Utility crews who connect branch leads to live 10 kV overhead lines work within reach of the conductor. They need a dual-arm live-line robot that stands on a boom truck's insulated bucket, strips the conductor and clamps the lead to it, while the operator stays on the ground. The operator must see the work, and must be able to change tools and stop the machine from there. No wire may cross the boom's insulation.

We are a specialist maker selling through dealers, who fit the robot to trucks already in service and keep the spares. The bucket may not be drilled. We turn, mill, cut sheet, assemble and test. Our suppliers cast, forge, mould, extrude, press rubber, thermoform, weld, print, cut gears, heat-treat, coat, and make composites and circuit boards.

| Need | Target or limit |
|---|---|
| Volume | 100 a year |
| Works cost | at most €70,000 |
| Line; test of the arms' insulation | 10 kV; 20 kV |
| Insulating tubes and rods in the live path | IEC 60855 |
| Payload at each arm's flange | 10 kg |
| Flange | ISO 9409-1-50-4-M6 |
| Reach, shoulder to flange | at least 1.15 m |
| Conductor, over insulation | 17 to 26.8 mm (90 to 240 mm²) |
| Branch lead | 17 to 26 mm |
| Clamps per trip | 3, each with a 17 mm hexagon bolt, 40 N m |
| Mass with tools | at most 200 kg, the bucket's rating |
| Bucket rim, outside | 800 wide, 568 long, 35 to 45 mm thick |
| Side bin, left of bucket's centreline | lid edge at 430 mm, wall at 450 mm |
| Supply and duty | 48 V, 700 W mean, 3 h |
| Weather | rain, −10 to 45 °C |

# The design

## What the line and the bucket ask

A 10 kV line peaks at 10/√3 × √2 = 8.2 kV to earth. An arm may brush it, so every metal joint needs a cover that passes 20 kV. The tool touches the line all the time and needs a longer insulating path.

The worst arm load is 10 kg held level at full stretch. I design each shoulder for 372 N m, about a quarter above the load estimated below, and each pedestal for 480 N downward.

Three hours at 700 W is 2.1 kWh. It has to be carried aloft, since no wire may cross the boom. A 48 V, 50 Ah battery holds 2.4 kWh.

## Choices that set the layout

| Question | Taken | Rejected, and why |
|---|---|---|
| Joint gear | hollow strain wave, 121:1 | Planetary: 5 arcmin of play is 1.9 mm at 1.3 m |
| Joint sizes | three | One size: the large gear, motor and brake set weighs 4.8 kg, the small one 1.2 kg. Three wrist joints would gain 11 kg, more than the payload |
| Tool motor | behind an insulating rod, turning a shaft inside it | At the tool: its wires would bridge the rod |
| Tool lock | balls and a sprung sleeve, released by ramps on the dock | Electric latch: wires across the rod again |
| Joint housings | sand castings | Milled from solid: most of a 149 mm block becomes chips, which the cost aim won't bear |

Each arm has links of 612 and 572 mm and a wrist offset of 116 mm, so it reaches 1,300 mm. The arms stand 600 mm apart on the front corners of a 15 mm deck. The pedestals' axes lie inside the bucket's walls, though their front edges pass 13.5 mm beyond the rim. A front rail bears on the rim between them.

## Twelve joints, one arrangement

Each joint has its output bearing, gear, motor, brake, encoders and drive board in a row round a hollow cable tube. Base and shoulder share the large size, the elbow has the middle one, and all three wrist axes have the small one. Dealers then stock three sets of joint parts, and the larger batches serve the cost aim.

Rated torque is motor torque × 121 × 0.75. Holding torque is the brake's × 121. The loads at full stretch are estimates still to be tested.

| Axis | Load, N m | Rated, N m | Gear peak, N m | Brake holds, N m |
|---|---|---|---|---|
| Shoulder | about 300 | 3.1 → 281 | 459 | 4 → 484 |
| Elbow | about 160 | 1.55 → 140 | 217 | 2 → 242 |
| Wrist 1 | about 57 | 0.64 → 58 | 113 | 0.8 → 97 |

On their motors, shoulder and elbow can hold full stretch only for a while, and thermistors in the windings limit how long. Larger motors would lengthen only the holds, so the controller closes the brakes instead whenever an arm stands still. While the gears turn, 281 and 140 N m are also their own limits for average torque. Larger gears would add mass to the arm.

The gears' crossed roller bearings carry the tilting loads. The upper arm tube has a 3 mm wall at 102 mm outside. At 372 N m it sees 372,000 × 51 / 1.14×10⁶ = 17 MPa. Its ends are 7 mm thick for the radial screws' threads.

## Keeping a brush with the line harmless

The covers are 2.4 mm ASA halves, lapped and bonded with insulating silicone. Their nylon screws end in closed nylon inserts, so no screw leads to metal. They stay 2 mm clear of cast faces, which may stray by 1.5 mm. Where one cover turns on the next, an EPDM boot closes the gap with a lip.

## Power to the tool without a wire

A 24 V gearmotor beside the rod drives a 40:44 gear pair. That gives 5 × 1.1 = 5.5 N m rated and 12 × 1.1 = 13.2 N m at peak. The 16 mm shaft then sees at most 16 × 13,200 / (π × 16³) = 16 MPa. Outside the rod, 307 mm separates metal from metal.

One rotating drive serves every tool:
- **Gripper:** an M12 screw moves the jaw through 66 mm.
- **Stripper:** bevel box and spur gears turn 3 N m into 3 × 2 × 56/24 = 14 N m at a slotted wheel.
- **Clamp tool:** a 9:1 gearbox rated 45 N m tightens the 40 N m bolt. A cradle holds the clamp, so the rod doesn't carry that torque.

A sprung dog lets the coupler seat with the inner shaft at any angle, then drops into the tool's slot as that shaft turns. Two racks give six docks. A catch in each dock lets go only when a coupler presses it.

## Holding on to a bucket that can't be drilled

Four clamps grip the rim from below, each with two M8 jack screws. At 8 N m a screw presses with 8 / (0.2 × 0.008) = 5 kN. The deck's edge is 425 mm from the centreline, 5 mm short of the bin's lid. The battery hangs in the bucket on insulating posts.

## Materials and processes

| Pieces | Material | Process | What it asks of the shape |
|---|---|---|---|
| Joint housings, knuckle | aluminium A356 | sand cast, machined | one core, 4 mm fillets, milled cover pads |
| Rotor shafts | 42CrMo4 | turned, hardened, ground | diameters step down to both ends |
| Cans, shields, link tubes, pedestals | 6061-T6 | turned | round sections, jig-drilled holes |
| Output hubs | 7075-T6 | turned | the same |
| Arm covers, wrist housings | ASA | moulded | draft, even walls |
| Joint caps | PBT-GF30 | moulded | parting at the rim |
| Boots, mouth rings | EPDM | pressed | half rings |
| Sleeves, conduits | ASA | extruded, sawn | constant section |
| Rods, inner shafts | epoxy-glass (FR4) | sawn | plain tube and bar |
| Rack struts | phenolic laminate | sawn | plain bar |
| Spur gears | C45 | hobbed | teeth open at both ends |
| Deck, rack plates | 6061-T6 | laser-cut | flat outlines |
| Front hood; rear hood | ASA | formed; cut and bent hot | leaning walls; straight bends |

I buy the strain wave gears, motors, brakes, bearings, battery, controllers, computer, radio, cameras and laser scanner.

## Cables, hoses and stopping

One cable of 48 V and field bus runs through the hollow joints from board to board. The tool motor's and wrist camera's lines run outside, in a 14 mm hose that loops over the joints. An isolating supply feeds them, so they don't tie the hand to the deck. The hose limits the joints' ranges, for instance to ±110° at the shoulder.

A stop button on the base and a radio stop both trip a safety relay. It opens two contactors in series, and the brakes close. One camera slides 560 mm along the base's front, to look past the arms.

## Building and servicing it

1. Build each motor in its can, then the joint round it, and run it in.
2. Build each hand, then each arm on its pedestal. Plug in each board from behind before its cap goes on.
3. Close boots and covers, with the wrist covers from the hand inward.
4. Fit the deck with rails, battery and electronics, then the arms. The front hood slides on with the arms in place. Sensors and tool racks follow.
5. Take the side bin off, hoist the deck by four eye bolts and clamp it to the rim. Refit the bin, calibrate and test at 20 kV.

The board lies under its joint's cap, but a dealer has to cut the covers' silicone to reach it. I accept that for a sealed seam, but an arm opened in this way must be bonded afresh and pass 20 kV again before it goes near a line. We therefore sell the robot and its spare joint parts, boards included, only through dealers who have a 20 kV test set. They need it for step 5 anyway.

## Check against the brief

| Target | Verdict |
|---|---|
| Cost €70,000 | Not costed. Three joint sizes, sand castings and shared covers serve it, but quotes for the bought parts must settle it before release |
| 100 a year | Not shown. It takes 1,200 joints, and our hours for them have to be worked out |
| 20 kV test | To be tested on every machine |
| IEC 60855 | **Missed.** Rod and shaft are epoxy-glass, since phenolic laminate doesn't qualify, but the standard covers solid rods and foam-filled tubes, not a hollow one. Before any live work, the solid shaft must pass IEC 60855, and the hollow rod IEC 61235 instead |
| 10 kg at the flange | **Missed** as a continuous load at full stretch. Short holds lie under the gears' peaks and are to be tested. Longer ones are left to the brakes, which hold 484 and 242 N m and which the controller closes whenever the arm stands still. How long it may move when far out has to be worked out from the gears' average limits. Drive, rod and tool use about 7 kg of it |
| Flange; reach | Met: ISO 9409-1-50-4-M6; 1,300 mm |
| Conductor | Bed of 27.2 mm takes 26.8, and rest screws hold thinner ones. Cutting to be tested |
| Lead; clamps | Jaw made for 17 to 26 mm, grip to be tested. Three clamp tools: met. Their gearboxes are rated 45 N m, and tightening to 40 N m is to be tested |
| 200 kg | Budget 168.6 kg. The pieces add up nearer 189 kg, so the first machine must be weighed. If it passes 200 kg, the deck has to be made lighter |
| Rim; bin | Met: the jaws lie 52 mm below the rim's top, which leaves 46 mm over the 6 mm pads, and the jack screws reach up to a 35 mm rim; 5 mm clear at the lid, 13 mm at the rack. The bin has to come off for fitting, since the clamp beside it slides in from outside |
| 3 h at 700 W, 48 V | Nominally 2,400 / 700 = 3.4 h, but not shown in the cold. Three hours take 88% of the charge, which such cells seldom give at −10 °C or when aged. The maker's curves must show it, or the battery needs heating or more capacity, within the mass left. To be tested at −10 °C |
| Rain, −10 to 45 °C | To be tested |
| Ground control and stop | Provided by radio; to be tested, as are the cameras' view and tool changes at the docks |
| No wire across the boom | Met: battery and radio ride on the bucket |

Other weak spots:
- At full stretch an elbow has only about 57 N m left under its peak of 217 to accelerate with, so the controller must limit its acceleration when far out. That limit has yet to be worked out.
- Wrist 1's rated torque is barely above its load at full stretch. That load must be worked out again from a weighed hand. Above 58 N m the joint needs a stronger motor, and above 64 a larger gear too.
- No arm joint has a hard stop. Only software protects the hose. Each joint needs a stop, or a safety-rated limit in its controller, before the robot is sold.

Still open, and not yet in the model that follows:
- **Standard for the hollow rod:** holds up release for live work. The buyer must say whether IEC 61235 will do.
- **Time in motion and the elbow's acceleration limit when far out:** hold up release at the full 10 kg.
- **Joint stops or safety-rated limits:** hold up the first sale.
- **Quotes for the bought parts:** hold up release, since the cost rests on them.
- **Battery in the cold:** holds up the claim of 3 h at −10 °C.

design.py (build123d, millimetres) builds the pieces and their assembly, and ends with product, the parts list, where each made piece names the folder of its shop programs. Its other words: bodies: what moves as one, the first standing still; joins: how the copies of a body hold; joints: a tree, each at 0 in the pose drawn; stops: copies that meet at the end of a range; couples: gears, screws, belts and cables; followers: pushed along until they touch; springs: their two ends; cables: drawn only; order: each copy with the way it comes from, and how far; show: about six seconds of the product at work; stands: false if it is held, hung or bolted down; mounted: what a wall, door or bench holds; yearly: how many are made in a year; spec: the ratings, loads, sizes and flows of such a product; drives: what moves each axis; tools: tool points with their payload. Part 1 of 6:

FILE: design.py
"""Dual-arm live-line robot for 10 kV overhead lines, on the insulated bucket of a boom truck."""

import math
from dataclasses import dataclass
from functools import cache
from typing import NamedTuple

from build123d import *


# ---------------------------------------------------------------- arms
UPPER_ARM, FOREARM = 612, 572
SHOULDER_OFFSET, ELBOW_OFFSET, WRIST_OFFSET, FLANGE_OFFSET = 176, 128, 116, 92
ARM_X, ARM_Y, SHOULDER_HEIGHT = 212, 300, 308  # J1 axes on the deck, J2 axes above it
POSE = {"right": (177, 81, -158, 95, -112, 40), "left": (200, -34, 36, -110, -63, 230)}  # J1 to J6, from the arm stretched upright
RANGES = {"right": ((165, 395), (-110, 110), (-160, 160), (-135, 135), (-135, 135), (-240, 60)),  # the controller's, counted likewise
          "left": ((145, 375), (-110, 110), (-160, 160), (-135, 135), (-135, 135), (120, 420))}
AXES = ("base", "shoulder", "elbow", "wrist 1", "wrist 2", "wrist 3")
RATIO = 121  # 120:1 strain wave gear with its flexspline held

PITCH = {3: 0.5, 4: 0.7, 5: 0.8, 6: 1.0, 8: 1.25, 10: 1.5, 12: 1.75, 16: 1.5, 22: 1.5}
CLEAR = {3: 3.4, 4: 4.5, 5: 5.5, 6: 6.6, 8: 9}
KEYS, KEY_LENGTH, KEY_FIT = {8: (2, 1.2), 10: (3, 1.8), 13: (5, 3)}, 10, 0.03  # DIN 6885, by shaft: side and depth in the shaft
SLIP, GLUE, TIGHT, PIN_ROOM, LEAD_IN = 0.05, 0.1, 0.04, 0.2, 0.5  # on the diameter: sliding fit, bond line, press fit, a pin in a slot; chamfer


@dataclass(frozen=True)
class Collar:
    """The socket that takes the next joint's hub or a tube's end, held by radial countersunk screws."""
    bore: float
    outside: float
    depth: float
    spigot: float  # length of a hub in it
    m: int
    count: int
    plane: float  # of the screws, from the mouth
    screw: int


WIDE = Collar(110, 119, 20, 14, 5, 8, 7.5, 16)
MIDDLE = Collar(85, 94, 18, 12, 4, 8, 6, 12)
NARROW = Collar(70, 79, 15, 11, 4, 8, 6, 12)
KNUCKLE = Collar(85, 99, 18, 12, 4, 8, 6, 16)
SUNK = 0.3  # of a countersunk head, so that its rim stays under the round face

HUB_FLANGE, SHIELD, BRAKE_FLANGE, BEARING_WIDTH, END_TURN, CAN_WALL, PCB, ENCODER = 3, 10, 3, 7, 5, 6, 1.6, 3
WINDING_ROOM, BEARING_BOSS = 2, 3.5  # from a stator's rear end turns to the end shield; that shield's wall round its bearing
HUB_WEB, SEAL_WIDTH, WAVE_ROOM, WAVE_STRIP, WAVE_WIDTH, BRAKE_SLOT = 5, 4, 0.7, 0.5, 2.5, 3
TUBE_STEP, ENCODER_GAP = 1.2, 2  # on the cable tube's diameter, as a shoulder for the output's encoder ring; from that ring to the board
CAP_CORD, CAP_STRETCH, CAP_GLAND, CAP_SPIGOT, CAP_GAP = 2.5, 1, (1.9, 3.1), 4, 0.3  # a cap's O-ring, stretched on its spigot; its room in the housing, across and along
CAP_WALL, CAP_CORNER, ROOT, SEAT_ROOT = 2, 1.5, 1, 0.3  # a cap's wall and its inside radius; radii at moulded bosses and flanges, and round a screw's seat
FIN, FIN_GAP, LIP = 1.8, 0.6, 0.4  # of the boots between the covers; how far their lips are pressed


@dataclass(frozen=True)
class Size:
    """One size of joint. z runs along its axis toward the output, from the axis of its collar, which points along x."""
    name: str
    gear: int  # strain wave gear, hat type with crossed roller bearing
    ring: float  # its outside, bolt circle and length
    ring_pcd: float
    ring_length: float
    race: float
    flex: float
    gear_length: float
    hub: Collar
    hub_pcd: float
    m: int  # screws of ring and hub: size, lengths
    screws: tuple
    out: float  # shoulder of the output hub
    barrel: float  # housing: outside, inside, ends, the ledge that the gear is screwed to
    room: float
    front: float
    rear: float
    ledge: float
    window: float
    flange: float  # of the motor can
    motor: float  # outside, air gap, stack, and the length of the can behind the stack
    gap: float
    stack: float
    behind: float
    journal: float  # rotor shaft: bearing seats, magnet seat, bore
    magnet: float
    hollow: float
    seal: tuple  # lip seal on the rotor's tip: shaft, outside
    tube: float  # cable tube: outside, bore
    bore: float
    standoffs: tuple  # in front of the board and behind it
    cap: float  # top of the cap
    cable: float  # bus cable and motor lead
    wire: float

    seat = property(lambda s: s.out - HUB_FLANGE - s.gear_length)
    web = property(lambda s: s.seat - s.flange)
    stator = property(lambda s: s.web - END_TURN - 1.5)
    can_end = property(lambda s: s.stator - s.stack - s.behind)
    recess = property(lambda s: max(0, END_TURN + WINDING_ROOM - s.behind))  # in the end shield, round its bearing
    can = property(lambda s: s.motor + 2 * CAN_WALL)
    can_pcd = property(lambda s: s.motor + CAN_WALL)
    brake = property(lambda s: s.can_end - SHIELD)
    board = property(lambda s: s.brake - BRAKE_FLANGE - s.standoffs[0])
    back = property(lambda s: s.board - PCB)
    post = property(lambda s: s.back - s.standoffs[1])
    brake_end = property(lambda s: s.board + 10)
    bearing = property(lambda s: s.journal + 12)
    nose = property(lambda s: s.journal - 1)
    bend = property(lambda s: 3 * s.cable + 1)
    duct = property(lambda s: (s.can + s.room) / 4)
    lead = property(lambda s: (s.motor - s.wire) / 2 - 3.5)
    brake_lead = property(lambda s: s.lead + s.wire / 2 + 2.5)
    coil = property(lambda s: s.lead - s.wire / 2 - 1.5)
    hexagon = property(lambda s: s.nose + 4)
    spigot = property(lambda s: s.room - 1)  # of the cap
    fins = property(lambda s: [s.front + k * (FIN + FIN_GAP) for k in range(4)])  # the mouth ring's and the boot's in turn
    motor_socket = property(lambda s: (0, s.motor / 2 - 3.5))  # all on the rear of the drive board
    brake_socket = property(lambda s: polar(s.can_pcd / 2 - 6, 205)[:2])
    collar_socket = property(lambda s: (s.duct + polar(2 * s.bend, 210)[0], -s.bend))
    tube_socket = property(lambda s: (0, -2 * s.bend))
    notches = property(lambda s: ((0, s.duct, s.cable + 2), (LEAD_ANGLE, s.lead, s.wire + 2)))  # in its rim: angle, radius of the cable, width


SHOULDER = Size("Shoulder", 32, ring=142, ring_pcd=132, ring_length=24, race=116, flex=82, gear_length=42, hub=WIDE, hub_pcd=100, m=5, screws=(40, 40), out=80,
                barrel=149, room=140, front=63, rear=-64, ledge=11, window=44, flange=5, motor=100, gap=62, stack=28, behind=8,
                journal=35, magnet=42, hollow=30, seal=(32, 42), tube=26, bore=22, standoffs=(25, 30), cap=-90, cable=8, wire=7)
ELBOW = Size("Elbow", 25, ring=110, ring_pcd=102, ring_length=20, race=92, flex=64, gear_length=34, hub=MIDDLE, hub_pcd=77, m=4, screws=(35, 35), out=72,
             barrel=121, room=112, front=63, rear=-63, ledge=11, window=44, flange=4, motor=76, gap=46, stack=25, behind=8,
             journal=25, magnet=32, hollow=20, seal=(22, 30), tube=18, bore=14, standoffs=(25, 20), cap=-78, cable=6, wire=6)
WRIST = Size("Wrist", 20, ring=90, ring_pcd=84, ring_length=17, race=75, flex=52, gear_length=28.5, hub=NARROW, hub_pcd=62, m=3, screws=(25, 30), out=52,
             barrel=98, room=89, front=50, rear=-50, ledge=7, window=28, flange=3, motor=60, gap=38, stack=19, behind=3,
             journal=20, magnet=25, hollow=16, seal=(18, 26), tube=14, bore=12, standoffs=(20, 20), cap=-72, cable=5, wire=4)
RING_SCREWS, HUB_SCREWS = 12, 16  # as the gear's maker drills it
WINDOW_Z, CAN_SCREWS, POSTS, LEAD_ANGLE = -5, 0, 60, 160  # cable window; angles of the brake's screws, the board's posts and the motor lead


@dataclass(frozen=True)
class Housing:
    """A joint's housing and its insulating cover."""
    size: Size
    collar: Collar
    reach: float  # mouth of the collar, from the joint's axis
    neck: float  # end of the cover's neck
    mouth: float  # end of the cover's barrel
    blend: float  # between the two


SHOULDER_HOUSING = Housing(SHOULDER, WIDE, SHOULDER_OFFSET - SHOULDER.out, 110, 94, 6)
ELBOW_HOUSING = Housing(ELBOW, WIDE, 81, 112, ELBOW.fins[2] + FIN, 3)
FOREARM_HOUSING = Housing(WRIST, MIDDLE, 68, 100, WRIST.fins[2] + FIN, 3)
WRIST_HOUSING = Housing(WRIST, NARROW, WRIST_OFFSET - WRIST.out, WRIST_OFFSET - WRIST.fins[3] - FIN, WRIST.fins[2] + FIN, 6)
KNUCKLE_FACE, KNUCKLE_REACH, KNUCKLE_END, KNUCKLE_NECK, KNUCKLE_BLEND = ELBOW_OFFSET - ELBOW.out, 72, -52, 104, 4
CAST_WALL, CAST_FILLET, FLOOR_RING = 4.5, 4, 5
CAST_PAD, CAP_PILOT = (14, 0.5), 5  # milled pads that carry a cover; the bored length behind a cap
UPPER_TUBE = UPPER_ARM - SHOULDER_HOUSING.reach - ELBOW_HOUSING.reach + 2 * WIDE.depth
FORE_TUBE = FOREARM - KNUCKLE_REACH - FOREARM_HOUSING.reach + 2 * MIDDLE.depth
TUBE_END_WALL, TUBE_WALL, TUBE_SCREW = 7, 3, 12

COVER_WALL, COVER_EDGE, COVER_DRAFT, COVER_LAP, COVER_BOSS = 2.4, 6, 1, 2.4, 2.5
COVER_GAP = 2  # to faces that stay as cast, which stray by up to 1.5 under 0.13 of coat
COVER_SCREWS, SEAM = (-34, 0), 0.1  # along the barrel; the bond line between the halves
INSERT, INSERT_LENGTH, INSERT_FLANGE, INSERT_THREAD = 7, 9, (12, 0.6), 7.5  # closed nylon inserts for the covers' screws
SLEEVE_WALL, SLEEVE_BOND, HOSE, CONDUIT, CONDUIT_END = 2, 0.2, 14, 20, 62
SHOULDER_BOOT, BASE_BOOT, BOOT_LIP = (80, 90), (66, 115), 86  # along their joints: the sleeves' ends and the fin that carries the lip

# Tool flange: ISO 9409-1-50-4-M6
ISO_FACE, ISO_RECESS, ISO_PCD, ISO_PIN = 63, 31.5, 50, 6

# ---------------------------------------------------------------- tool drive and rod; z from the tool flange, the motor stands beside the rod, toward x
PAD, PAD_HEIGHT, PAD_SKIRT, PAD_PCD = 102, 20, 29, 83
PAD_WEB, MAT, MAT_THICK, MAT_RECESS = 6, 74, 3, 3.3  # under the screws' heads; the rubber mat over them
DRIVE_FLOOR, CASE_HEIGHT, CASE_ROOF = 3, 27, 10
CASE_Z = PAD_HEIGHT + DRIVE_FLOOR
CASE_TOP = CASE_Z + CASE_HEIGHT
MODULE, BACKLASH, WHEEL_TEETH, PINION_TEETH, GEAR_WIDTH = 1.5, 0.12, 44, 40, 12
MOTOR_X, MOTOR_D, MOTOR_LENGTH, MOTOR_PCD, MOTOR_SHAFT = MODULE * (WHEEL_TEETH + PINION_TEETH) / 2, 42, 88, 32, 10
CASE_R, CASE_END, CASE_HALF = 48, 106, 42
SOCKET_PCD, SOCKET_FLANGE, SOCKET_D = 60, 72, 46
BOX_TOP, BOX_WALL, BOX_HALF, BOX_STEP, BOX_SLOPE = 162, 2.5, 60, 100, (50, 35)
CAMERA, CAMERA_FRAME = (32, 76, 8), (4, 3)  # the wrist camera in that slope; width and height of its frame
ROD, ROD_WALL, ROD_FROM, ROD_TO, INNER_SHAFT = 36, 3, 110, 500, 16
SPINDLE, SPINDLE_BEARING, SPINDLE_WIDTH, SLEEVE_D, WHEEL_BORE = 15, 32, 9, 22, 13  # bearing 6002
COUPLER_Z, COUPLER, COUPLER_D, COUPLER_NOSE, COUPLER_CUP = 465, 95, 68, 52, 30
LOCK_D, LOCK_TRAVEL, LOCK_BACK, BALL, BALL_DEPTH, BALL_LIFT = 72, 15, 7, 8, 20, 2
LOCK_LAND, LOCK_STOP = 64, 9  # the step that guides the sleeve's skirt
LOCK_FLUTE, LOCK_DRAIN = (16, 22, 1.8), 4  # in the skirt: width, length to the middle of the end, depth
DOG, DOG_BODY, DOG_TRAVEL, DOG_PIN, DOG_TANG, DOG_TAPER = 10, 24, 8.5, 4, (4.6, 9), 1.2  # the sprung dog that turns a tool's spindle
KEY_MOUTH, CATCH_X, CATCH_D = 4.6, -32, 12  # lead-in for a tool's clocking pin; the hole in its flange that a dock's catch takes
SHANK, SHANK_LENGTH, DOCK_FLANGE, DOCK_FLATS, DOCK_THICK, NECK, KEY_R, TOOL_SPINDLE, TANG = 40, 38, 86, 80, 6, 36, 23, 14, 5
STEM_FLANGE, STEM_PCD, GRIPPER_NECK, STRIPPER_NECK = 58, 46, 50, 50  # the clamp tool has the stripper's stem
ANODIC_GROWTH = 0.015  # of a face under 30 um of hard anodising
NECKS = {"gripper": GRIPPER_NECK, "stripper": STRIPPER_NECK}

# ---------------------------------------------------------------- tools; z from the coupler's mouth
BAR_X, BAR_Y, BAR_D, BAR_LENGTH, BAR_STUD, BAR_RELIEF = 16, -13, 12, 100, 12, 2.5
JAW_HALF, JAW_THICK, JAW_V, JAW_Z, LEAD_SCREW = 26, 20, 28, GRIPPER_NECK + 14, 12
JAW_TRAVEL = GRIPPER_NECK + BAR_LENGTH - JAW_THICK - JAW_Z
RING_TEETH, IDLER_TEETH, DRIVER_TEETH, IDLER_ANGLE, IDLER_BORE = 56, 18, 24, 25.5, 9
ANGLE_RATIO, ANGLE_BOX, ANGLE_Z, ANGLE_IN, ANGLE_OUT = 2, 44, 74, 8, 10
IDLER_X = MODULE * (RING_TEETH + IDLER_TEETH) / 2 * math.sin(math.radians(IDLER_ANGLE))
IDLER_Z = ANGLE_Z + math.sqrt((MODULE * (IDLER_TEETH + DRIVER_TEETH) / 2) ** 2 - IDLER_X ** 2)
WIRE_Z = IDLER_Z + IDLER_X / math.tan(math.radians(IDLER_ANGLE))
WIRE_SLOT, RING_HUB, FRAME_R, FRAME_HALF, FRAME_THICK, FRAME_FLOOR, LID_THICK = 28, 60, 56, 46, 22, 8, 8
RING_LENGTH, CUTTER, CUTTER_LENGTH, CUTTER_COVER, GUIDE_LENGTH = 36, 72, 40, (100, 104, 66), 124
BED, BLADE, BLADE_R, BLADE_RAKE, BLADE_ANGLE, BLADE_SIDE = 27.2, (15, 36, 3), 10, 30, 30, 60  # set for 240 mm2, 26.8 over 3.4 of insulation
BLADE_TIP, BLADE_TAPER, BLADE_PLACE = 6, 15, -15  # its edge's width; the angle round the conductor at which that stands
HOLDER_THICK, HOLDER_PIVOT, HOLDER_STOP, HOLDER_PLAY, PIVOT = 16, (31, 19), 13, 2, (8, 25)  # the blade's swinging holder; its pivot along the blade and off it
BLADE_ADJUST, REST, DETENT_R, DIMPLE_D = (-0.5, 5), 16, 35.5, 3  # blade and rests are set in for conductors down to 90 mm2
PLUNGERS = {8: (16, 4.5, 1.5, 4), 12: (22, 8, 2.5, 6)}  # GN 615.3, by thread: length, ball, stroke, key
CRADLE, CRADLE_THICK, CHEEK, CLAMP_HALF = (90, 124), 16, (10, 40, 44), 35
CLAMP_GEAR, CLAMP_SOCKET, BOLT_HEAD = 50, 24, (17, 7)  # length of the gearbox; its socket, for the clamp's M10 bolt
BAIL, BAIL_X, BAIL_FOOT, BAIL_BEND = (84, 102.5, 5), 33, 12, 10  # across its legs, their upright length, the wire
BAIL_LEAN, BAIL_REACH = 55, 80

# ---------------------------------------------------------------- base
RIM, RIM_LIP, RIM_THICK, BUCKET_X, BUCKET_Y = 955, 20, 40, (-290, 238), 380
RAIL, RAIL_WALL, RAIL_CORNER, RAIL_Y, RAIL_X, CLAMP_X, CLAMP_LENGTH = 40, 4, 4, 402, (-400, 296), (-180, 130), 90
CLAMP_PAD, CLAMP_PLAY, CLAMP_JAW, CLAMP_BACK, JACK_Y, JACK_SEAT, JACK = (14, 6), 6, 18, 22, 393, 2, 40  # for a rim of 35 to 45
CLAMP_SCREW_Y, RAIL_NOTCH, RAIL_EYES = 397, (104, 21, 6), (-330, -270, -90, -25, 40, 220)  # a clamp's notch in the rail: long, deep, corners; holes in the rail's side
EYE_X, EYE_Y = (-350, 285), 405
FRONT_RAIL_X, FRONT_RAIL = 250, 470  # it bears on the front rim, shimmed, and keeps the deck from sagging between the arms
DECK_THICK, DECK_X, DECK_Y, DECK_TONGUE = 15, (-535, 318), 425, (-572, 335)
DECK = RIM + RAIL + DECK_THICK
PEDESTAL, PEDESTAL_BORE, PEDESTAL_PCD, PEDESTAL_PORT = SHOULDER_HEIGHT - SHOULDER.out, 96, 107.5, 40
HOOD_X, HOOD_SEAM, HOOD_Y, HOOD_HEIGHT, HOOD_BROW, HOOD_EDGE, HOOD_WALL = (-290, 314), 109, 388, 211, 192, 14, 3
HOOD_DRAFT = 1.5  # the walls lean in to leave the forming tool
NOTCH_X, NOTCH_HEIGHT, NOTCH_CORNER = (62, 194), 32, 18
BOW, BOW_THICK, SEAL, SEAL_GAP = 25, 20, 5, 3.7  # the arches under the hoods' edges, and the foam on them
LATCH, LATCH_X, LATCH_Z, LATCH_OFFSET, LATCH_CAM = (70, 20, 3), 57, (45, 158), 22, 52
GLAND_X, GLAND_Y, GLAND_RISE, GLAND_REACH = 280, 200, 17, 34
BAND, BAND_Z, BAND_SLOT = (700, 84, 3), 72, (650, 16)
SLIDE_X, SLIDE_HALF, SLIDE_TRAVEL, CARRIAGE, SLIDE_FEET = (276, 306), 345, 560, 80, (-225, -75, 75, 225)
STRUT, STRUT_LEAN, STRUT_X, STRUT_Y = (36, 44), 24, 294, (-300, -150, 150, 300)
RACK_Z, RACK_THICK, RACK_X, RACK_Y, RACK_WIDTH, DOCK_X, DOCK_PITCH = 745, 8, (372, 566), 225, 424, 512, 150
STRUT_FOOT_X = STRUT_X + (DECK - DECK_THICK - RACK_Z) * math.tan(math.radians(STRUT_LEAN))
DOME_X, DOME_Z, DOME_RING, DOME = 352, 912, 130, 80
POST_X, POST_Y, POST_D, POST_TOP, HEAD_Z, HEAD_TURN = -525, 290, 45, 300, 450, 92
TRAY_FLOOR = 7  # of a sensor head, over its neck
HEAD_BIG, HEAD_SMALL, HEAD_SPAN, HEAD_WAIST, HEAD_BAND = 128, 104, 185, 56, 15
MAST_X, MAST_D, MAST_TOP = -478, 80, 235
TRAY_X, TRAY, TRAY_FLANGE, HANGER, HANGER_AT, BATTERY = -28, (410, 480, 3), 60, 220, (178, 140), (300, 440, 170)
BIN, BIN_AT = (500, 450, 900), (225, 675, 235)
BIN_PAD_X, BIN_PAD_Z = (20, 160), (330, 800)
CONTROLLER_AT, COMPUTER_AT, CONVERTER_AT, CONTACTOR_AT, STOP_BOARD_AT, RADIO_AT = (-110, 270), (40, 0), (-110, -85), (-110, 85), (-228, 0), (-365, -290)
CONTACTOR_PITCH, RELAY_AT, RESISTOR_AT, TOOL_SUPPLY_AT = 70, (-240, 130), (40, 160), (180, GLAND_Y)
STOP_BOARD, STOP_BOARD_HOLES, BOARD_HEIGHT = (70, 110), (58, 98), 20
PLUGS = {"supply": (26, -34), "right arm": (26, -12), "left arm": (26, 12), "contactor": (26, 33), "fan": (-26, -35), "radio": (-26, -8), "button": (-26, 28),
         "relay": (0, 18), "camera axis": (0, -44)}  # on the stop board


# ================================================================ features
UP = (Align.CENTER, Align.CENTER, Align.MIN)
CUT = Mode.SUBTRACT
FLIP = Rot(180, 0, 0)


def frame(origin, z, x):
    return Location(Plane(origin, x_dir=x, z_dir=z))


def polar(r, angle, z=0):
    return r * math.cos(math.radians(angle)), r * math.sin(math.radians(angle)), z


def circle_of(pcd, count, z, start=0):
    return [Pos(*polar(pcd / 2, start + k * 360 / count, z)) for k in range(count)]


def pairs(x, y, z=0):
    """The two or four places at plus and minus x and y."""
    return [Pos(a, b, z) for a in sorted({-x, x}) for b in sorted({-y, y})]


def section_of(*corners):
    """Half of a turned section, from corners (r, z), or (r, z, chamfer)."""
    points = []
    for before, corner, after in zip(corners[-1:] + corners[:-1], corners, corners[1:] + corners[:1]):
        at = Vector(corner[0], 0, corner[1])
        points += [at + (Vector(n[0], 0, n[1]) - at).normalized() * corner[2] for n in (before, after)] if len(corner) > 2 else [at]
    return Face(Wire.make_polygon(points))


def ring_section(bore, outside, z0, z1, chamfer=0.3):
    return section_of((bore / 2, z0, chamfer), (outside / 2, z0, chamfer), (outside / 2, z1, chamfer), (bore / 2, z1, chamfer))


def disc(d, z0, z1, at=Location(), mode=Mode.ADD):
    with Locations(at * Pos(0, 0, z0)):
        Cylinder(d / 2, z1 - z0, align=UP, mode=mode)


def block(xs, ys, zs, mode=Mode.ADD):
    with Locations((sum(xs) / 2, sum(ys) / 2, sum(zs) / 2)):
        Box(abs(xs[1] - xs[0]), abs(ys[1] - ys[0]), abs(zs[1] - zs[0]), mode=mode)


def rims(part, d, z):
    """The round edges of about that diameter at a height."""
    return [e for e in part.edges().filter_by(GeomType.CIRCLE) if abs(2 * e.radius - d) < 1 and abs(e.arc_center.Z - z) < 0.01]


def creases(part, hollow):
    """The sharp edges that are hollow, or those that stand out."""
    faces, found = {}, []
    for face in part.faces():
        for edge in face.edges():
            faces.setdefault(edge, []).append(face)
    for edge, (first, last) in [(edge, pair) for edge, pair in faces.items() if len(pair) == 2]:
        turn = first.normal_at(edge @ 0.5).cross(last.normal_at(edge @ 0.5)).dot(edge % 0.5)
        found += [edge] * (-turn > 0.1 if hollow else turn > 0.1)
    return found


def bore_out(places, *steps):
    """Cuts a stepped hole (r, z) down each place's z."""
    with Locations(*places):
        add(Solid.revolve(section_of((0, steps[0][1]), *steps), 360, Axis.Z), mode=CUT)


class Hole(NamedTuple):
    at: Location
    kind: str
    d: float
    depth: float
    blind: bool
    mouth: float


HOLES = []  # the hole table of the piece being built, for its programs


def drill(places, d, depth, blind=False, kind="drill"):
    HOLES.extend(Hole(at, kind, d, depth, blind, d) for at in places)
    bore_out(places, (d / 2, 0), (d / 2, -depth), (0, -depth - 0.3 * d * blind))


def ream(places, d, depth):
    drill(places, d, depth, kind="ream")


def thread(places, m, depth):
    """A thread that goes right through."""
    drill(places, m, depth, kind="thread")


def counterbore(places, d, depth):
    drill(places, d, depth, kind="counterbore")


def opening(places, d, depth):
    """A round opening that is not drilled."""
    bore_out(places, (d / 2, 0), (d / 2, -depth), (0, -depth))


def tap(places, m, depth):
    """A blind thread: the tap drill goes three pitches deeper."""
    core, end = (m - PITCH[m]) / 2, depth + 3 * PITCH[m]
    HOLES.extend(Hole(at, "tap", m, depth, True, m) for at in places)
    bore_out(places, (m / 2, 0), (m / 2, -depth), (core, -depth), (core, -end), (0, -end - 0.6 * core))


def countersink(places, m, depth):
    head, hole = 1.12 * m, CLEAR[m] / 2
    HOLES.extend(Hole(at, "countersink", CLEAR[m], depth, False, 2 * head) for at in places)
    bore_out(places, (head + 1, 1), (hole, hole - head), (hole, -depth), (0, -depth))


def pin_hole(places, d, depth, mouth):
    """A blind hole with a countersunk lead-in."""
    HOLES.extend(Hole(at, "countersink", d, depth, True, mouth) for at in places)
    bore_out(places, (mouth / 2, 0), (d / 2, (d - mouth) / 2), (d / 2, -depth), (0, -depth - 0.3 * d))


def radial(collar, r):
    """The places of a collar's screws at radius r; z of the collar runs inward from its mouth."""
    return [Rot(0, 0, (k + 0.5) * 360 / collar.count) * frame((r, 0, collar.plane), (1, 0, 0), (0, 0, 1)) for k in range(collar.count)]


def mouth_of(reach):
    return frame((reach, 0, 0), (-1, 0, 0), (0, 0, 1))


def socket(collar, at):
    """Bores a collar and countersinks its screws."""
    r = collar.bore / 2
    bore_out([at * FLIP], (r + LEAD_IN, 0), (r, -LEAD_IN), (r, -collar.depth), (0, -collar.depth))
    countersink([at * p for p in radial(collar, collar.outside / 2 - SUNK)], collar.m, (collar.outside - collar.bore) / 2 + 1)


def involute_teeth(teeth):
    """The outline of a spur gear, with a tooth on x."""
    pitch = MODULE * teeth / 2
    base, tip, root = pitch * math.cos(math.radians(20)), pitch + MODULE, pitch - 1.25 * MODULE
    unrolled = lambda r: math.tan(a := math.acos(min(base / r, 1))) - a
    half = lambda r: math.degrees((math.pi * MODULE / 2 - BACKLASH) / (2 * pitch) + unrolled(pitch) - unrolled(r))
    radii = [root + (tip - root) * k / 5 for k in range(6)]
    edges = []
    for k in range(teeth):
        mid, step = k * 360 / teeth, 360 / teeth
        rise, fall = [polar(r, mid - half(r)) for r in radii], [polar(r, mid + half(r)) for r in radii[::-1]]
        edges += [Edge.make_spline(rise), Edge.make_three_point_arc(rise[-1], polar(tip, mid), fall[0]), Edge.make_spline(fall),
                  Edge.make_three_point_arc(fall[-1], polar(root, mid + step / 2), polar(root, mid + step - half(root)))]
    return Face(Wire(edges))


def in_mesh(teeth, tooth, mate, direction):
    """The angle of a tooth of the mate that lies in that direction from a gear with a tooth at this angle."""
    return direction + 180 + 180 / mate + (direction - tooth) * teeth / mate


# ================================================================ standard parts
def hex_socket(across, top, depth):
    with BuildSketch(Plane.XY.offset(top)) as key:
        RegularPolygon(across / 2, 6, major_radius=False)
    extrude(key.sketch, -depth, mode=CUT)


def make_cap_screw(m, length):
    head, key = {3: (5.5, 2.5), 4: (7, 3), 5: (8.5, 4), 6: (10, 5), 8: (13, 6)}[m]
    with BuildPart() as p:
        revolve(section_of((0, -length), (m / 2, -length, 0.1 * m), (m / 2, 0), (head / 2, 0), (head / 2, m, 0.1 * m), (0, m)), Axis.Z)
        hex_socket(key, m, 0.55 * m)
    return p.part


def make_sunk_screw(m, length):
    with BuildPart() as p:
        revolve(section_of((0, -length), (m / 2, -length, 0.1 * m), (m / 2, -0.62 * m), (1.12 * m, 0), (0, 0)), Axis.Z)
        hex_socket({4: 2.5, 5: 3, 6: 4, 8: 5}[m], 0, 0.44 * m)
    return p.part


def make_hex_screw(m, length):
    with BuildPart() as p:
        with BuildSketch():
            RegularPolygon(6.5, 6, major_radius=False)
        extrude(amount=5.3)
        revolve(section_of((0, -length), (m / 2, -length, 0.075 * m), (m / 2, 0), (0, 0)), Axis.Z)
    return p.part


def make_set_screw(m, length):
    with BuildPart() as p:
        revolve(section_of((0, -length), (m / 2, -length, 0.075 * m), (m / 2, 0), (0, 0)), Axis.Z)
        hex_socket(m / 2, 0, 0.78 * m)
    return p.part


def make_pan_screw(d, length):
    with BuildPart() as p:
        revolve(section_of((0, -length), (d / 2, -length, 0.2 * d), (d / 2, 0), (0.95 * d, 0), (0.95 * d, 0.35 * d), (0.6 * d, 0.7 * d), (0, 0.7 * d)), Axis.Z)
        for a, b in ((0.5, 0.1), (0.1, 0.5)):
            block((-a * d, a * d), (-b * d, b * d), (0.3 * d, d), CUT)
    return p.part


def make_washer_screw(m, length):
    thick = {5: 1, 6: 1.6, 8: 1.6}[m]
    with BuildPart() as p:
        with Locations((0, 0, thick)):
            add(make_cap_screw(m, length))
        disc(2 * m, 0, thick)
    return p.part


def key_at(shaft, z):
    """The floor of a keyseat on the +x side of a shaft."""
    return frame((shaft / 2 - KEYS[shaft][1], 0, z), (1, 0, 0), (0, 0, 1))


def make_shoulder_screw(d, length):
    """ISO 7379, from under its head."""
    with BuildPart() as p:
        revolve(section_of((0, -length - 11), (3, -length - 11, 0.6), (3, -length), ((d - SLIP) / 2, -length, 0.3), ((d - SLIP) / 2, 0), (6.5, 0), (6.5, 5.5, 0.6), (0, 5.5)), Axis.Z)
        hex_socket(4, 5.5, 3.3)
    return p.part


def make_key(side):
    with BuildPart() as p:
        with BuildSketch():
            SlotOverall(KEY_LENGTH, side)
        extrude(amount=side)
    return p.part


def keyseat(shaft, z):
    with Locations(key_at(shaft, z)):
        add(make_key(KEYS[shaft][0]), mode=CUT)


def keyway_depth(shaft):
    side, depth = KEYS[shaft]
    return shaft / 2 - depth + side + 0.2


def keyway(shaft, z0, z1):
    block((0, keyway_depth(shaft)), (-KEYS[shaft][0] / 2, KEYS[shaft][0] / 2), (z0, z1), CUT)


def make_dowel(d, length):
    with BuildPart() as p:
        revolve(section_of((0, 0), (d / 2, 0, 0.1 * d), (d / 2, length, 0.1 * d), (0, length)), Axis.Z)
    return p.part


def make_standoff(length):
    with BuildPart() as p:
        with BuildSketch():
            RegularPolygon(5.5 / 2, 6, major_radius=False)
        extrude(amount=length)
        disc(3, -8, 0)
        drill([Pos(0, 0, length)], 3, 8)
    return p.part


def make_bearing_ring(bore, outside, width, inner):
    """A sealed ball bearing's ring; the balls and seals are drawn with the outer one."""
    r, face = (bore + 0.32 * (outside - bore)) / 2 + (0 if inner else 0.03), (bore if inner else outside) / 2
    with BuildPart() as p:
        revolve(section_of((face, 0, 0.3), (r, 0), (r, width / 2 - 1.5), (r - 0.8, width / 2), (r, width / 2 + 1.5), (r, width), (face, width, 0.3)), Axis.Z)
    return p.part


def make_o_ring(bore, cord):
    with BuildPart() as p:
        Torus((bore + cord) / 2, cord / 2)
    return p.part


def make_ball(d):
    with BuildPart() as p:
        Sphere(d / 2)
    return p.part


def make_plunger(m):
    length, ball, stroke, key = PLUNGERS[m]
    with BuildPart() as p:
        revolve(section_of((0, -length), (m / 2, -length, 0.08 * m), (m / 2, 0), (0, 0)), Axis.Z)
        with Locations((0, 0, ball / 2 - length - stroke)):
            Sphere(ball / 2)
        hex_socket(key, 0, 3)
    return p.part


def make_cable_bush(bore, hole, length):
    with BuildPart() as p:
        revolve(ring_section(bore, hole - GLUE, 0, length, 0.2), Axis.Z)
    return p.part


def make_lock_nut(m):
    with BuildPart() as p:
        with BuildSketch():
            RegularPolygon(m / 2 + 3, 6, major_radius=False)
            Circle(m / 2, mode=CUT)
        extrude(amount=5)
    return p.part


def make_jam_nut(m):
    with BuildPart() as p:
        with BuildSketch():
            RegularPolygon(6.5, 6, major_radius=False)
            Circle(m / 2, mode=CUT)
        extrude(amount=m / 2)
    return p.part


def make_eye_bolt():
    with BuildPart() as p:
        revolve(section_of((0, -17), (5, -17, 1), (5, 0), (12.5, 0), (12.5, 8, 3), (0, 8)), Axis.Z)
        with Locations(Pos(0, 0, 23) * Rot(90, 0, 0)):
            Torus(17.5, 5)
    return p.part


def make_elbow_gland():
    """It swivels on its thread and stays under the sweep of the shoulder's cover."""
    outlet = frame((GLAND_REACH, 0, GLAND_RISE), (1, 0, 0), (0, 1, 0))
    with BuildPart() as p:
        with BuildSketch():
            RegularPolygon(11, 6, major_radius=False)
        extrude(amount=5)
        revolve(section_of((0, -8), (8, -8), (8, 5), (10.5, 5), (10.5, GLAND_RISE + 11, 3), (0, GLAND_RISE + 11)), Axis.Z)
        disc(20, -GLAND_REACH, 0, outlet)
        opening([outlet], HOSE, GLAND_REACH + 6)
        opening([Pos(0, 0, GLAND_RISE)], 10, GLAND_RISE + 8)
    return p.part


def make_gland(d):
    with BuildPart() as p:
        with BuildSketch():
            RegularPolygon(11, 6, major_radius=False)
        extrude(amount=5)
        revolve(section_of((0, -8), (8, -8), (8, 5), (11, 5), (11, 18, 1.5), (0, 18)), Axis.Z)
        drill([Pos(0, 0, 18)], d, 12)
        drill([Pos(0, 0, 6)], 10, 14)
    return p.part


# ================================================================ joints
def blend(part, reach, neck, radius):
    """Rounds the line on which a neck along x meets its barrel."""
    fillet([e for e in part.edges() if e.geom_type == GeomType.BSPLINE and e.bounding_box().max.X < reach and abs(math.hypot((e @ 0.3).Y, (e @ 0.3).Z) - neck / 2) < 0.1], radius)


def ring_screws(s, z):
    return circle_of(s.ring_pcd, RING_SCREWS, z, 180 / RING_SCREWS)


def hub_screws(s, z):
    return circle_of(s.hub_pcd, HUB_SCREWS, z, 180 / HUB_SCREWS)


def cover_screws(r):
    return [frame((0, side * r, z), (0, side, 0), (1, 0, 0)) for side in (1, -1) for z in COVER_SCREWS]


def cover_pads(barrel):
    """The flats that a cover's inserts lie on. They are milled in line with the bores, so that no cast face places the cover."""
    d, height = CAST_PAD
    pads = cover_screws(barrel / 2 + height)
    for at in pads:
        disc(d, -CAST_WALL / 2, 0, at)
    drill(pads, INSERT + GLUE, CAST_WALL + 1.5)


@cache
def housing_outside(h, stock=0):
    s = h.size
    with BuildPart() as p:
        disc(s.barrel, s.rear - stock, s.front + stock, Rot(0, 0, 180))
        disc(h.collar.outside, 0, h.reach + stock, Rot(0, 90, 0))
        blend(p.part, h.reach, h.collar.outside, CAST_FILLET)
    return p.part


@cache
def housing_room(h, stock=0, past=1):
    """What the core leaves: the barrel with its ledge, the collar, and the cable window between them."""
    s, front, rear = h.size, h.size.front + past, h.size.rear - past
    with BuildPart() as p:
        disc(h.collar.bore - 2 * FLOOR_RING, 0, h.reach + past, Rot(0, 90, 0))
        disc(s.barrel - 1, rear, front, Rot(0, 0, 180), CUT)
        disc(s.window, s.can / 2, s.barrel / 2 + 4, Pos(0, 0, WINDOW_Z) * Rot(0, 90, 0))
        ledge, seat, r = s.can / 2 + 1.5 - stock, s.ring / 2 - stock, s.room / 2
        pilot = [(r - stock, rear), (r - stock, s.rear + CAP_PILOT - 1), (r, s.rear + CAP_PILOT)] if stock else [(r, rear)]
        with Locations(Rot(0, 0, 180)):
            add(Solid.revolve(section_of((0, rear), *pilot, (r, s.web - s.ledge), (ledge, s.web - s.ledge), (ledge, s.web + stock), (seat, s.web + stock), (seat, front), (0, front)), 360, Axis.Z))
    return p.part


def make_housing(h):
    s = h.size
    with BuildPart() as p:
        add(housing_outside(h))
        add(housing_room(h), mode=CUT)
        bore_out([Pos(0, 0, s.front)], (s.ring / 2 + LEAD_IN, 0), (s.ring / 2, -LEAD_IN), (0, -LEAD_IN))
        gland = s.spigot / 2 + CAP_GLAND[0]
        bore_out([Pos(0, 0, s.rear) * FLIP], (gland + LEAD_IN, 0), (gland, -LEAD_IN), (gland, -CAP_GLAND[1]), (0, -CAP_GLAND[1]))
        socket(h.collar, mouth_of(h.reach))
        thread(ring_screws(s, s.web), s.m, s.ledge)
        cover_pads(s.barrel)
    return p.part


@cache
def knuckle_outside(stock=0):
    r = KNUCKLE.outside / 2
    with BuildPart() as p:
        disc(2 * r, KNUCKLE_END - 5, KNUCKLE_FACE + stock, Rot(0, 0, 180))
        for draft_angle in (-1.5, 1.5):
            split(bisect_by=Plane.XY.offset(KNUCKLE_END - 2).rotated((draft_angle, 0, 0)))
        disc(MIDDLE.outside, 0, KNUCKLE_REACH + stock, Rot(0, 90, 0))
        blend(p.part, KNUCKLE_REACH, MIDDLE.outside, CAST_FILLET)
    return p.part


@cache
def knuckle_room(past=1):
    r, throat, floor = KNUCKLE.outside / 2 - CAST_WALL, KNUCKLE.bore / 2 - FLOOR_RING, KNUCKLE_END + CAST_WALL
    with BuildPart() as p:
        with Locations(Rot(0, 0, 180)):
            add(Solid.revolve(section_of((0, floor - 2), (r, floor - 1, 3), (r, 20), (throat, 33), (throat, KNUCKLE_FACE + past), (0, KNUCKLE_FACE + past)), 360, Axis.Z))
        disc(MIDDLE.bore - 2 * FLOOR_RING - 6, 0, KNUCKLE_REACH + past, Pos(0, 0, -3) * Rot(0, 90, 0))
    return p.part


KNUCKLE_MOUTH = frame((0, 0, KNUCKLE_FACE), (0, 0, -1), (1, 0, 0))


def make_elbow_knuckle():
    with BuildPart() as p:
        add(knuckle_outside())
        add(knuckle_room(), mode=CUT)
        socket(KNUCKLE, KNUCKLE_MOUTH)
        socket(MIDDLE, mouth_of(KNUCKLE_REACH))
        cover_pads(KNUCKLE.outside)
    return p.part


def make_motor_can(s):
    seat, lip, top = s.bearing / 2, s.bearing / 2 - 1.5, s.web + BEARING_WIDTH
    with BuildPart() as p:
        revolve(section_of((s.motor / 2, s.can_end, LEAD_IN), (s.can / 2, s.can_end, LEAD_IN), (s.can / 2, s.web), ((s.ring - SLIP) / 2, s.web, LEAD_IN), ((s.ring - SLIP) / 2, s.seat, 0.3),
                           (seat + 4, s.seat), (seat + 4, top + 2, LEAD_IN), (lip, top + 2), (lip, top), (seat, top), (seat, s.web, LEAD_IN),
                           (s.motor / 2 - 2, s.web), (s.motor / 2 - 2, s.stator), (s.motor / 2, s.stator)), Axis.Z)
        drill(ring_screws(s, s.seat), CLEAR[s.m], s.flange)
        tap([at * FLIP for at in circle_of(s.can_pcd, 3, s.can_end, CAN_SCREWS)], 3, 8)
    return p.part


def make_end_shield(s):
    """In a wrist, the stator's rear end turns lie in a recess round the bearing."""
    seat, pilot, floor = s.bearing / 2, (s.motor - SLIP) / 2, s.can_end - BEARING_WIDTH - WAVE_ROOM
    with BuildPart() as p:
        revolve(section_of((seat - WAVE_WIDTH, s.brake), (s.can / 2, s.brake, LEAD_IN), (s.can / 2, s.can_end, 0.3), (pilot, s.can_end), (pilot, s.can_end + 2, LEAD_IN), (pilot - 2, s.can_end + 2),
                           (pilot - 2, s.can_end), (seat, s.can_end, LEAD_IN), (seat, floor), (seat - WAVE_WIDTH, floor)), Axis.Z)
        if s.recess:
            with BuildSketch(Plane.XY.offset(s.can_end)):
                Circle(pilot - 2)
                Circle(seat + BEARING_BOSS, mode=CUT)
            extrude(amount=-s.recess, mode=CUT)
        drill(circle_of(s.can_pcd, 3, s.can_end, CAN_SCREWS), CLEAR[3], SHIELD)
        thread(circle_of(s.can_pcd, 3, s.can_end, POSTS), 3, SHIELD)
        drill([Pos(*polar(s.lead, LEAD_ANGLE, s.brake)) * FLIP], s.wire + 2, SHIELD - s.recess)
    return p.part


def make_wave_spring(s):
    """Preloads the rotor's bearings with about 50 N. Under the wave generator's thrust (up to 289 N) it lies flat after 0.2, and the end shield
    then holds the rotor, 0.8 short of the output's encoder ring."""
    r, rise = (s.bearing - WAVE_WIDTH) / 2 - 0.1, WAVE_ROOM + 0.2 - WAVE_STRIP
    with BuildPart() as p:
        for wave in range(3):
            for k in range(9):
                angle, z = 120 * wave + 15 * k, (WAVE_STRIP + rise * (1 - math.cos(k * math.pi / 4))) / 2
                with BuildSketch(Plane(polar(r, angle, z), x_dir=polar(1, angle), z_dir=polar(1, angle - 90))):
                    Rectangle(WAVE_WIDTH - 0.4, WAVE_STRIP)
            loft()
    return p.part


def make_rotor_shaft(s):
    nose, journal, magnet, bore = (s.nose + TIGHT) / 2, (s.journal + 0.01) / 2, (s.magnet - GLUE) / 2, s.hollow / 2
    step, tail, gear = s.seat + s.gear_length - 1, s.brake_end - 1 - ENCODER, s.seat + s.ring_length + 2
    track, tip = s.seal[0] / 2, s.out - HUB_FLANGE + SEAL_WIDTH - 0.5
    with BuildPart() as p:
        revolve(section_of((bore, tail), (nose, tail, LEAD_IN), (nose, s.brake - 0.5), (journal, s.brake), (journal, s.can_end), (journal + 1.5, s.can_end), (journal + 1.5, s.can_end + 3),
                           (magnet, s.can_end + 3, LEAD_IN), (magnet, s.stator), (magnet + 2, s.stator), (magnet + 2, s.web - 2), (journal + 1.5, s.web - 2), (journal + 1.5, s.web),
                           (journal, s.web), (journal, gear - 0.5), (nose, gear), (nose, step - 0.5), (track, step), (track, tip, LEAD_IN), (bore, tip)), Axis.Z)
    return p.part


def make_output_hub(s):
    c, back, top = s.hub, s.out - HUB_FLANGE, s.out + s.hub.spigot
    spigot, pocket, seal, bore = (c.bore - SLIP) / 2, s.hub_pcd / 2 - s.m - 2, s.seal[1] / 2, (s.tube + TUBE_STEP) / 2
    with BuildPart() as p:
        revolve(section_of((bore, back + SEAL_WIDTH), (seal, back + SEAL_WIDTH), (seal, back, LEAD_IN), (c.bore / 2, back), (c.bore / 2, back - 3, LEAD_IN), (c.outside / 2, back - 3, LEAD_IN), (c.outside / 2, s.out, 0.3), (spigot, s.out),
                           (spigot, top, 0.8), (pocket, top, LEAD_IN), (pocket, s.out + HUB_WEB), (bore, s.out + HUB_WEB, LEAD_IN)), Axis.Z)
        drill(hub_screws(s, top), CLEAR[s.m], top - back)
        thread([Pos(0, 0, s.out) * at for at in radial(c, c.bore / 2)], c.m, c.bore / 2 - pocket + 1)
    return p.part


def make_lip_seal(s):
    """Keeps the gear's grease out of the hollow rotor, and so off brake and encoders."""
    lip, r = s.seal[0] / 2 - 0.15, s.seal[1] / 2 + 0.02
    with BuildPart() as p:
        revolve(section_of((lip, 1), (lip + 1, 0.6), (lip + 1.6, SEAL_WIDTH - 1.2), (r - 1.2, SEAL_WIDTH - 1.2), (r - 1.2, 0), (r, 0), (r, SEAL_WIDTH, 0.4), (lip + 1, SEAL_WIDTH)), Axis.Z)
    return p.part


def make_cable_tube(s):
    """The output's encoder ring is glued against its shoulder."""
    r, seat, top, end = (s.tube + TUBE_STEP - GLUE) / 2, (s.tube - GLUE) / 2, s.out + HUB_WEB, s.back - 1.5
    shoulder = s.board + ENCODER_GAP + ENCODER
    with BuildPart() as p:
        revolve(section_of((s.bore / 2, end, 0.3), (seat, end, 0.3), (seat, shoulder), (r, shoulder), (r, top), (r + 2, top), (r + 2, top + 2, 0.3), (s.bore / 2, top + 2, LEAD_IN)), Axis.Z)
    return p.part


def make_tube_bush(s):
    """The cable tube's free end runs in it, so that the output's encoder ring stays centred on the board."""
    bore, r = (s.tube - GLUE + SLIP) / 2, (s.tube + 2 - GLUE) / 2
    with BuildPart() as p:
        revolve(section_of((bore, -1), (r + 1.5, -1), (r + 1.5, 0), (r, 0), (r, PCB + 1.4, 0.2), (bore, PCB + 1.4, 0.3)), Axis.Z)
    return p.part


def make_cap(s):
    """Its O-ring is squeezed by 24% between spigot and bore, so that neither the lid's stiffness nor the length of the standoffs sets the seal."""
    r, face, spigot, floor, roof = s.barrel / 2, s.rear - CAP_GAP, s.spigot / 2, s.post, s.cap + CAP_WALL
    with BuildPart() as p:
        revolve(section_of((0, s.cap), (spigot - 0.1, s.cap), (spigot + 0.4, face - 3), (r - 0.05, face - 3), (r, face), (spigot, face), (spigot, face + CAP_SPIGOT, LEAD_IN),
                           (spigot - 1.8, face + CAP_SPIGOT), (spigot - 2.3, roof), (0, roof)), Axis.Z)
        fillet(rims(p.part, s.spigot, s.cap), CAP_CORNER + CAP_WALL)
        fillet(rims(p.part, s.spigot - 2 * CAP_WALL, roof), CAP_CORNER)
        fillet(rims(p.part, s.spigot, face - 3) + rims(p.part, s.spigot, face), ROOT)
        posts = circle_of(s.can_pcd, 3, floor, POSTS)
        with Locations(*posts):
            add(Solid.revolve(section_of((0, 0), (4.6, 0), (5.2, s.cap + 1 - floor), (0, s.cap + 1 - floor)), 360, Axis.Z))
        bore_out(posts, (CLEAR[3] / 2, 0), (CLEAR[3] / 2, -2.5), (3.1, -2.5), (3.6, s.cap - floor), (0, s.cap - floor))
        fillet(rims(p.part, 10, roof), ROOT)
        fillet(rims(p.part, 6, floor - 2.5), SEAT_ROOT)
    return p.part


def make_stator(s):
    a, b, r, gap = s.stator, s.stator - s.stack, (s.motor - GLUE) / 2, s.gap / 2
    with BuildPart() as p:
        revolve(section_of((gap, b), (gap + 2, b), (gap + 2, b - END_TURN, 1), (r - 3, b - END_TURN, 0.4), (r - 3, b), (r, b, 0.3), (r, a, 0.3), (r - 3, a), (r - 3, a + END_TURN, 1),
                           (gap + 2, a + END_TURN, 1), (gap + 2, a), (gap, a)), Axis.Z)
    return p.part


def make_magnet_rotor(s):
    with BuildPart() as p:
        revolve(ring_section(s.magnet, s.gap - 1, s.stator - s.stack, s.stator, LEAD_IN), Axis.Z)
    return p.part


def make_flexspline(s):
    r, top = s.flex / 2, s.seat + s.gear_length - 1
    with BuildPart() as p:
        revolve(section_of((r - 1, s.seat + 0.5, 0.4), (s.race / 2, s.seat + 0.5), (s.race / 2, s.seat), ((s.ring - SLIP) / 2, s.seat, 0.3), ((s.ring - SLIP) / 2, s.seat + 3),
                           (s.race / 2, s.seat + 3), (s.race / 2, s.seat + 1.5), (r, s.seat + 1.5), (r, top), (r - 1, top)), Axis.Z)
        drill(ring_screws(s, s.seat + 3), CLEAR[s.m], 3)
    return p.part


def race(s, gap):
    """The V in which the crossed rollers run."""
    middle, r = s.seat + 2 + s.ring_length / 2, s.race / 2 + gap
    return (r, middle - 4), (r - 3, middle), (r, middle + 4)

def make_output_bearing_outer(s):
    top, r = s.seat + s.ring_length, (s.ring - SLIP) / 2
    with BuildPart() as p:
        revolve(section_of((r, s.seat + 3), (s.race / 2, s.seat + 3), *race(s, 0), (s.race / 2, top), (r, top, 0.3)), Axis.Z)
        drill(ring_screws(s, top), CLEAR[s.m], s.ring_length)
    return p.part


def make_output_bearing_inner(s):
    top, r, bore = s.seat + s.ring_length + 1, s.race / 2 - 0.03, s.flex / 2 + 1.5
    with BuildPart() as p:
        revolve(section_of((bore, s.seat + 4), (r, s.seat + 4), *race(s, -0.03), (r, top), (bore, top)), Axis.Z)
        drill(hub_screws(s, top), s.m, 9)
    return p.part


def make_circular_spline(s):
    top = s.seat + s.gear_length
    with BuildPart() as p:
        revolve(ring_section(s.flex + 0.2, s.hub.bore - SLIP, s.seat + s.ring_length + 1, top, LEAD_IN), Axis.Z)
        drill(hub_screws(s, top), CLEAR[s.m], s.gear_length)
    return p.part


def make_wave_generator(s):
    a, b, r, hub = s.seat + s.ring_length + 2, s.seat + s.gear_length - 1, s.flex / 2 - 1.05, s.nose / 2
    with BuildPart() as p:
        revolve(section_of((hub, a, 0.3), (hub + 4, a), (hub + 4, a + 2), (r - 7, a + 2), (r - 7, a), (r, a, 0.3), (r, b, 0.3), (r - 7, b), (r - 7, b - 2), (hub + 4, b - 2), (hub + 4, b), (hub, b, 0.3)), Axis.Z)
    return p.part


def make_brake(s):
    """Coil body, armature and end plate round the slot in which the disc turns."""
    r, bore, plate = s.coil, s.hexagon / math.sqrt(3) + 1, s.brake - BRAKE_FLANGE
    with BuildPart() as p:
        revolve(section_of((bore, s.brake), (s.can / 2, s.brake), (s.can / 2, plate), (r, plate), (r, s.brake_end, LEAD_IN), (bore, s.brake_end), (bore, plate - BRAKE_SLOT), (r - 2, plate - BRAKE_SLOT), (r - 2, plate), (bore, plate)), Axis.Z)
        drill(circle_of(s.can_pcd, 6, s.brake), CLEAR[3], BRAKE_FLANGE)
        drill([Pos(*polar(s.lead, LEAD_ANGLE, s.brake))], s.wire + 1, BRAKE_FLANGE)
    return p.part


def make_brake_hub(s):
    """Pressed on up to the shaft's shoulder."""
    with BuildPart() as p:
        with BuildSketch(Plane.XY.offset(s.brake_end - 1)):
            RegularPolygon(s.hexagon / 2, 6, major_radius=False)
            Circle(s.nose / 2, mode=CUT)
        extrude(amount=s.brake - 0.5 - (s.brake_end - 1))
    return p.part


def make_brake_disc(s):
    """It slides on the hub's hexagon and finds its own place in the brake's slot."""
    with BuildPart() as p:
        with BuildSketch(Plane.XY.offset(s.brake - BRAKE_FLANGE - 0.1)):
            Circle(s.coil - 2.5)
            RegularPolygon((s.hexagon + SLIP) / 2, 6, major_radius=False, mode=CUT)
        extrude(amount=0.2 - BRAKE_SLOT)
    return p.part


def make_motor_encoder(s):
    """Read on its rim. The field of poles 1.5 mm wide has died away before it reaches the other ring's head."""
    with BuildPart() as p:
        revolve(ring_section(s.nose + GLUE, s.nose + 15, s.brake_end - 1 - ENCODER, s.brake_end - 1), Axis.Z)
    return p.part


def make_output_encoder(s):
    """Read on the face toward the board; its steel back shields that head."""
    with BuildPart() as p:
        revolve(ring_section(s.tube, s.tube + 12, s.board + ENCODER_GAP, s.board + ENCODER_GAP + ENCODER, 0.1), Axis.Z)
    return p.part


def make_drive_board(s):
    with BuildPart() as p:
        disc(s.room - 5, 0, PCB)
        opening([Pos(0, 0, PCB)], s.tube + 2, PCB)
        with BuildSketch():
            for angle, r, width in s.notches:
                SlotCenterPoint(polar(s.room / 2, angle)[:2], polar(r, angle)[:2], width)
        extrude(amount=PCB, mode=CUT)
        drill(circle_of(s.can_pcd, 3, PCB, POSTS), 3.2, PCB)
    return p.part


def sleeve_d(collar):
    return collar.outside + 2 * (COVER_GAP - SLEEVE_BOND)


def make_link_tube(collar, length):
    """Turned from thick tube: the ends keep their wall for the radial threads, and two lands carry the sleeve."""
    end, bore, land = (collar.bore - SLIP) / 2, collar.bore / 2 - TUBE_END_WALL, sleeve_d(collar) / 2 - SLEEVE_WALL - GLUE
    half = [(bore, 0), (end, 0, 0.8), (end, collar.depth + 0.2), (land, collar.depth + 0.2, LEAD_IN), (land, collar.depth + 8), (bore + TUBE_WALL, collar.depth + 26)]
    with BuildPart() as p:
        revolve(section_of(*half, *[(r, length - z, *edge) for r, z, *edge in half[::-1]]), Axis.Z)
        for at in (Pos(0, 0, collar.depth) * FLIP, Pos(0, 0, length - collar.depth)):
            thread([at * q for q in radial(collar, collar.bore / 2)], collar.m, TUBE_END_WALL + 1)
    return p.part


ISO_SCREWS, ISO_PIN_AT = circle_of(ISO_PCD, 4, 0), Pos(*polar(ISO_PCD / 2, 45))
FLANGE_LENGTH = FLANGE_OFFSET - WRIST.out


def make_tool_flange():
    r, back = NARROW.outside / 2, -FLANGE_LENGTH
    with BuildPart() as p:
        revolve(section_of((ISO_RECESS / 2, 0, LEAD_IN), (ISO_FACE / 2, 0, LEAD_IN), (ISO_FACE / 2, -8), (r, -8, 2), (r, back, LEAD_IN), (NARROW.bore / 2 - 2, back), (NARROW.bore / 2 - 2, -12), (ISO_RECESS / 2, -12)), Axis.Z)
        socket(NARROW, Pos(0, 0, back))
        thread(ISO_SCREWS, 6, 12)
        ream([ISO_PIN_AT], ISO_PIN, 12)
    return p.part


# ================================================================ insulating covers
# Against a brush with the line (8.2 kV peak to earth, tested at 20 kV). The lap of the halves is bonded all along with insulating silicone, and each
# boss is bedded in it on a closed insert, so that neither seam nor screw leaves a way through air: 2.4 mm of ASA or 1.5 of nylon bear 30 kV or more.
# Each neck is bonded likewise to its sleeve or boot, which also shuts the water out of the collars. Where one cover turns on the next, a boot's lip
# closes the gap, and the way to metal behind it is 32 mm long or more. The castings are coated with epoxy powder. Rod and boom remain the main insulation.
def cover_sizes(h, inset):
    """Of the cover of a housing, or of the elbow's knuckle (None), inset from its outside: half the barrel's section, the neck's radius and end, the blend between them."""
    s, collar, past = h.size if h else ELBOW, h.collar if h else MIDDLE, inset and 1
    r, neck = [d / 2 + COVER_GAP + COVER_WALL - inset for d in (s.barrel, collar.outside)]
    end, mouth, neck_end, radius = (s.cap - COVER_WALL - 3, h.mouth, h.neck, h.blend) if h else (KNUCKLE_END - 10, KNUCKLE_FACE, KNUCKLE_NECK, KNUCKLE_BLEND)
    return [(0, end + inset), (r, end + inset), (r, mouth + past), (0, mouth + past)], neck, neck_end + past, radius + inset


@cache
def cover_body(h, inset, side):
    """Its end face has draft toward that side."""
    barrel, neck, neck_end, radius = cover_sizes(h, inset)
    with BuildPart() as p:
        with Locations(Rot(0, 0, 180)):
            add(Solid.revolve(section_of(*[(r, z - 5) for r, z in barrel[:2]], *barrel[2:]), 360, Axis.Z))
        split(bisect_by=Plane.XY.offset(barrel[0][1]).rotated((side * COVER_DRAFT, 0, 0)))
        fillet(p.faces().sort_by(Axis.Z)[0].edges(), COVER_EDGE - inset)
        disc(2 * neck, 0, neck_end + 10, Rot(0, 90, 0) * Rot(0, 0, -90 * side))
        blend(p.part, neck_end + 10, 2 * neck, radius)
        split(bisect_by=Plane.YZ.offset(neck_end), keep=Keep.BOTTOM)
    return p.part
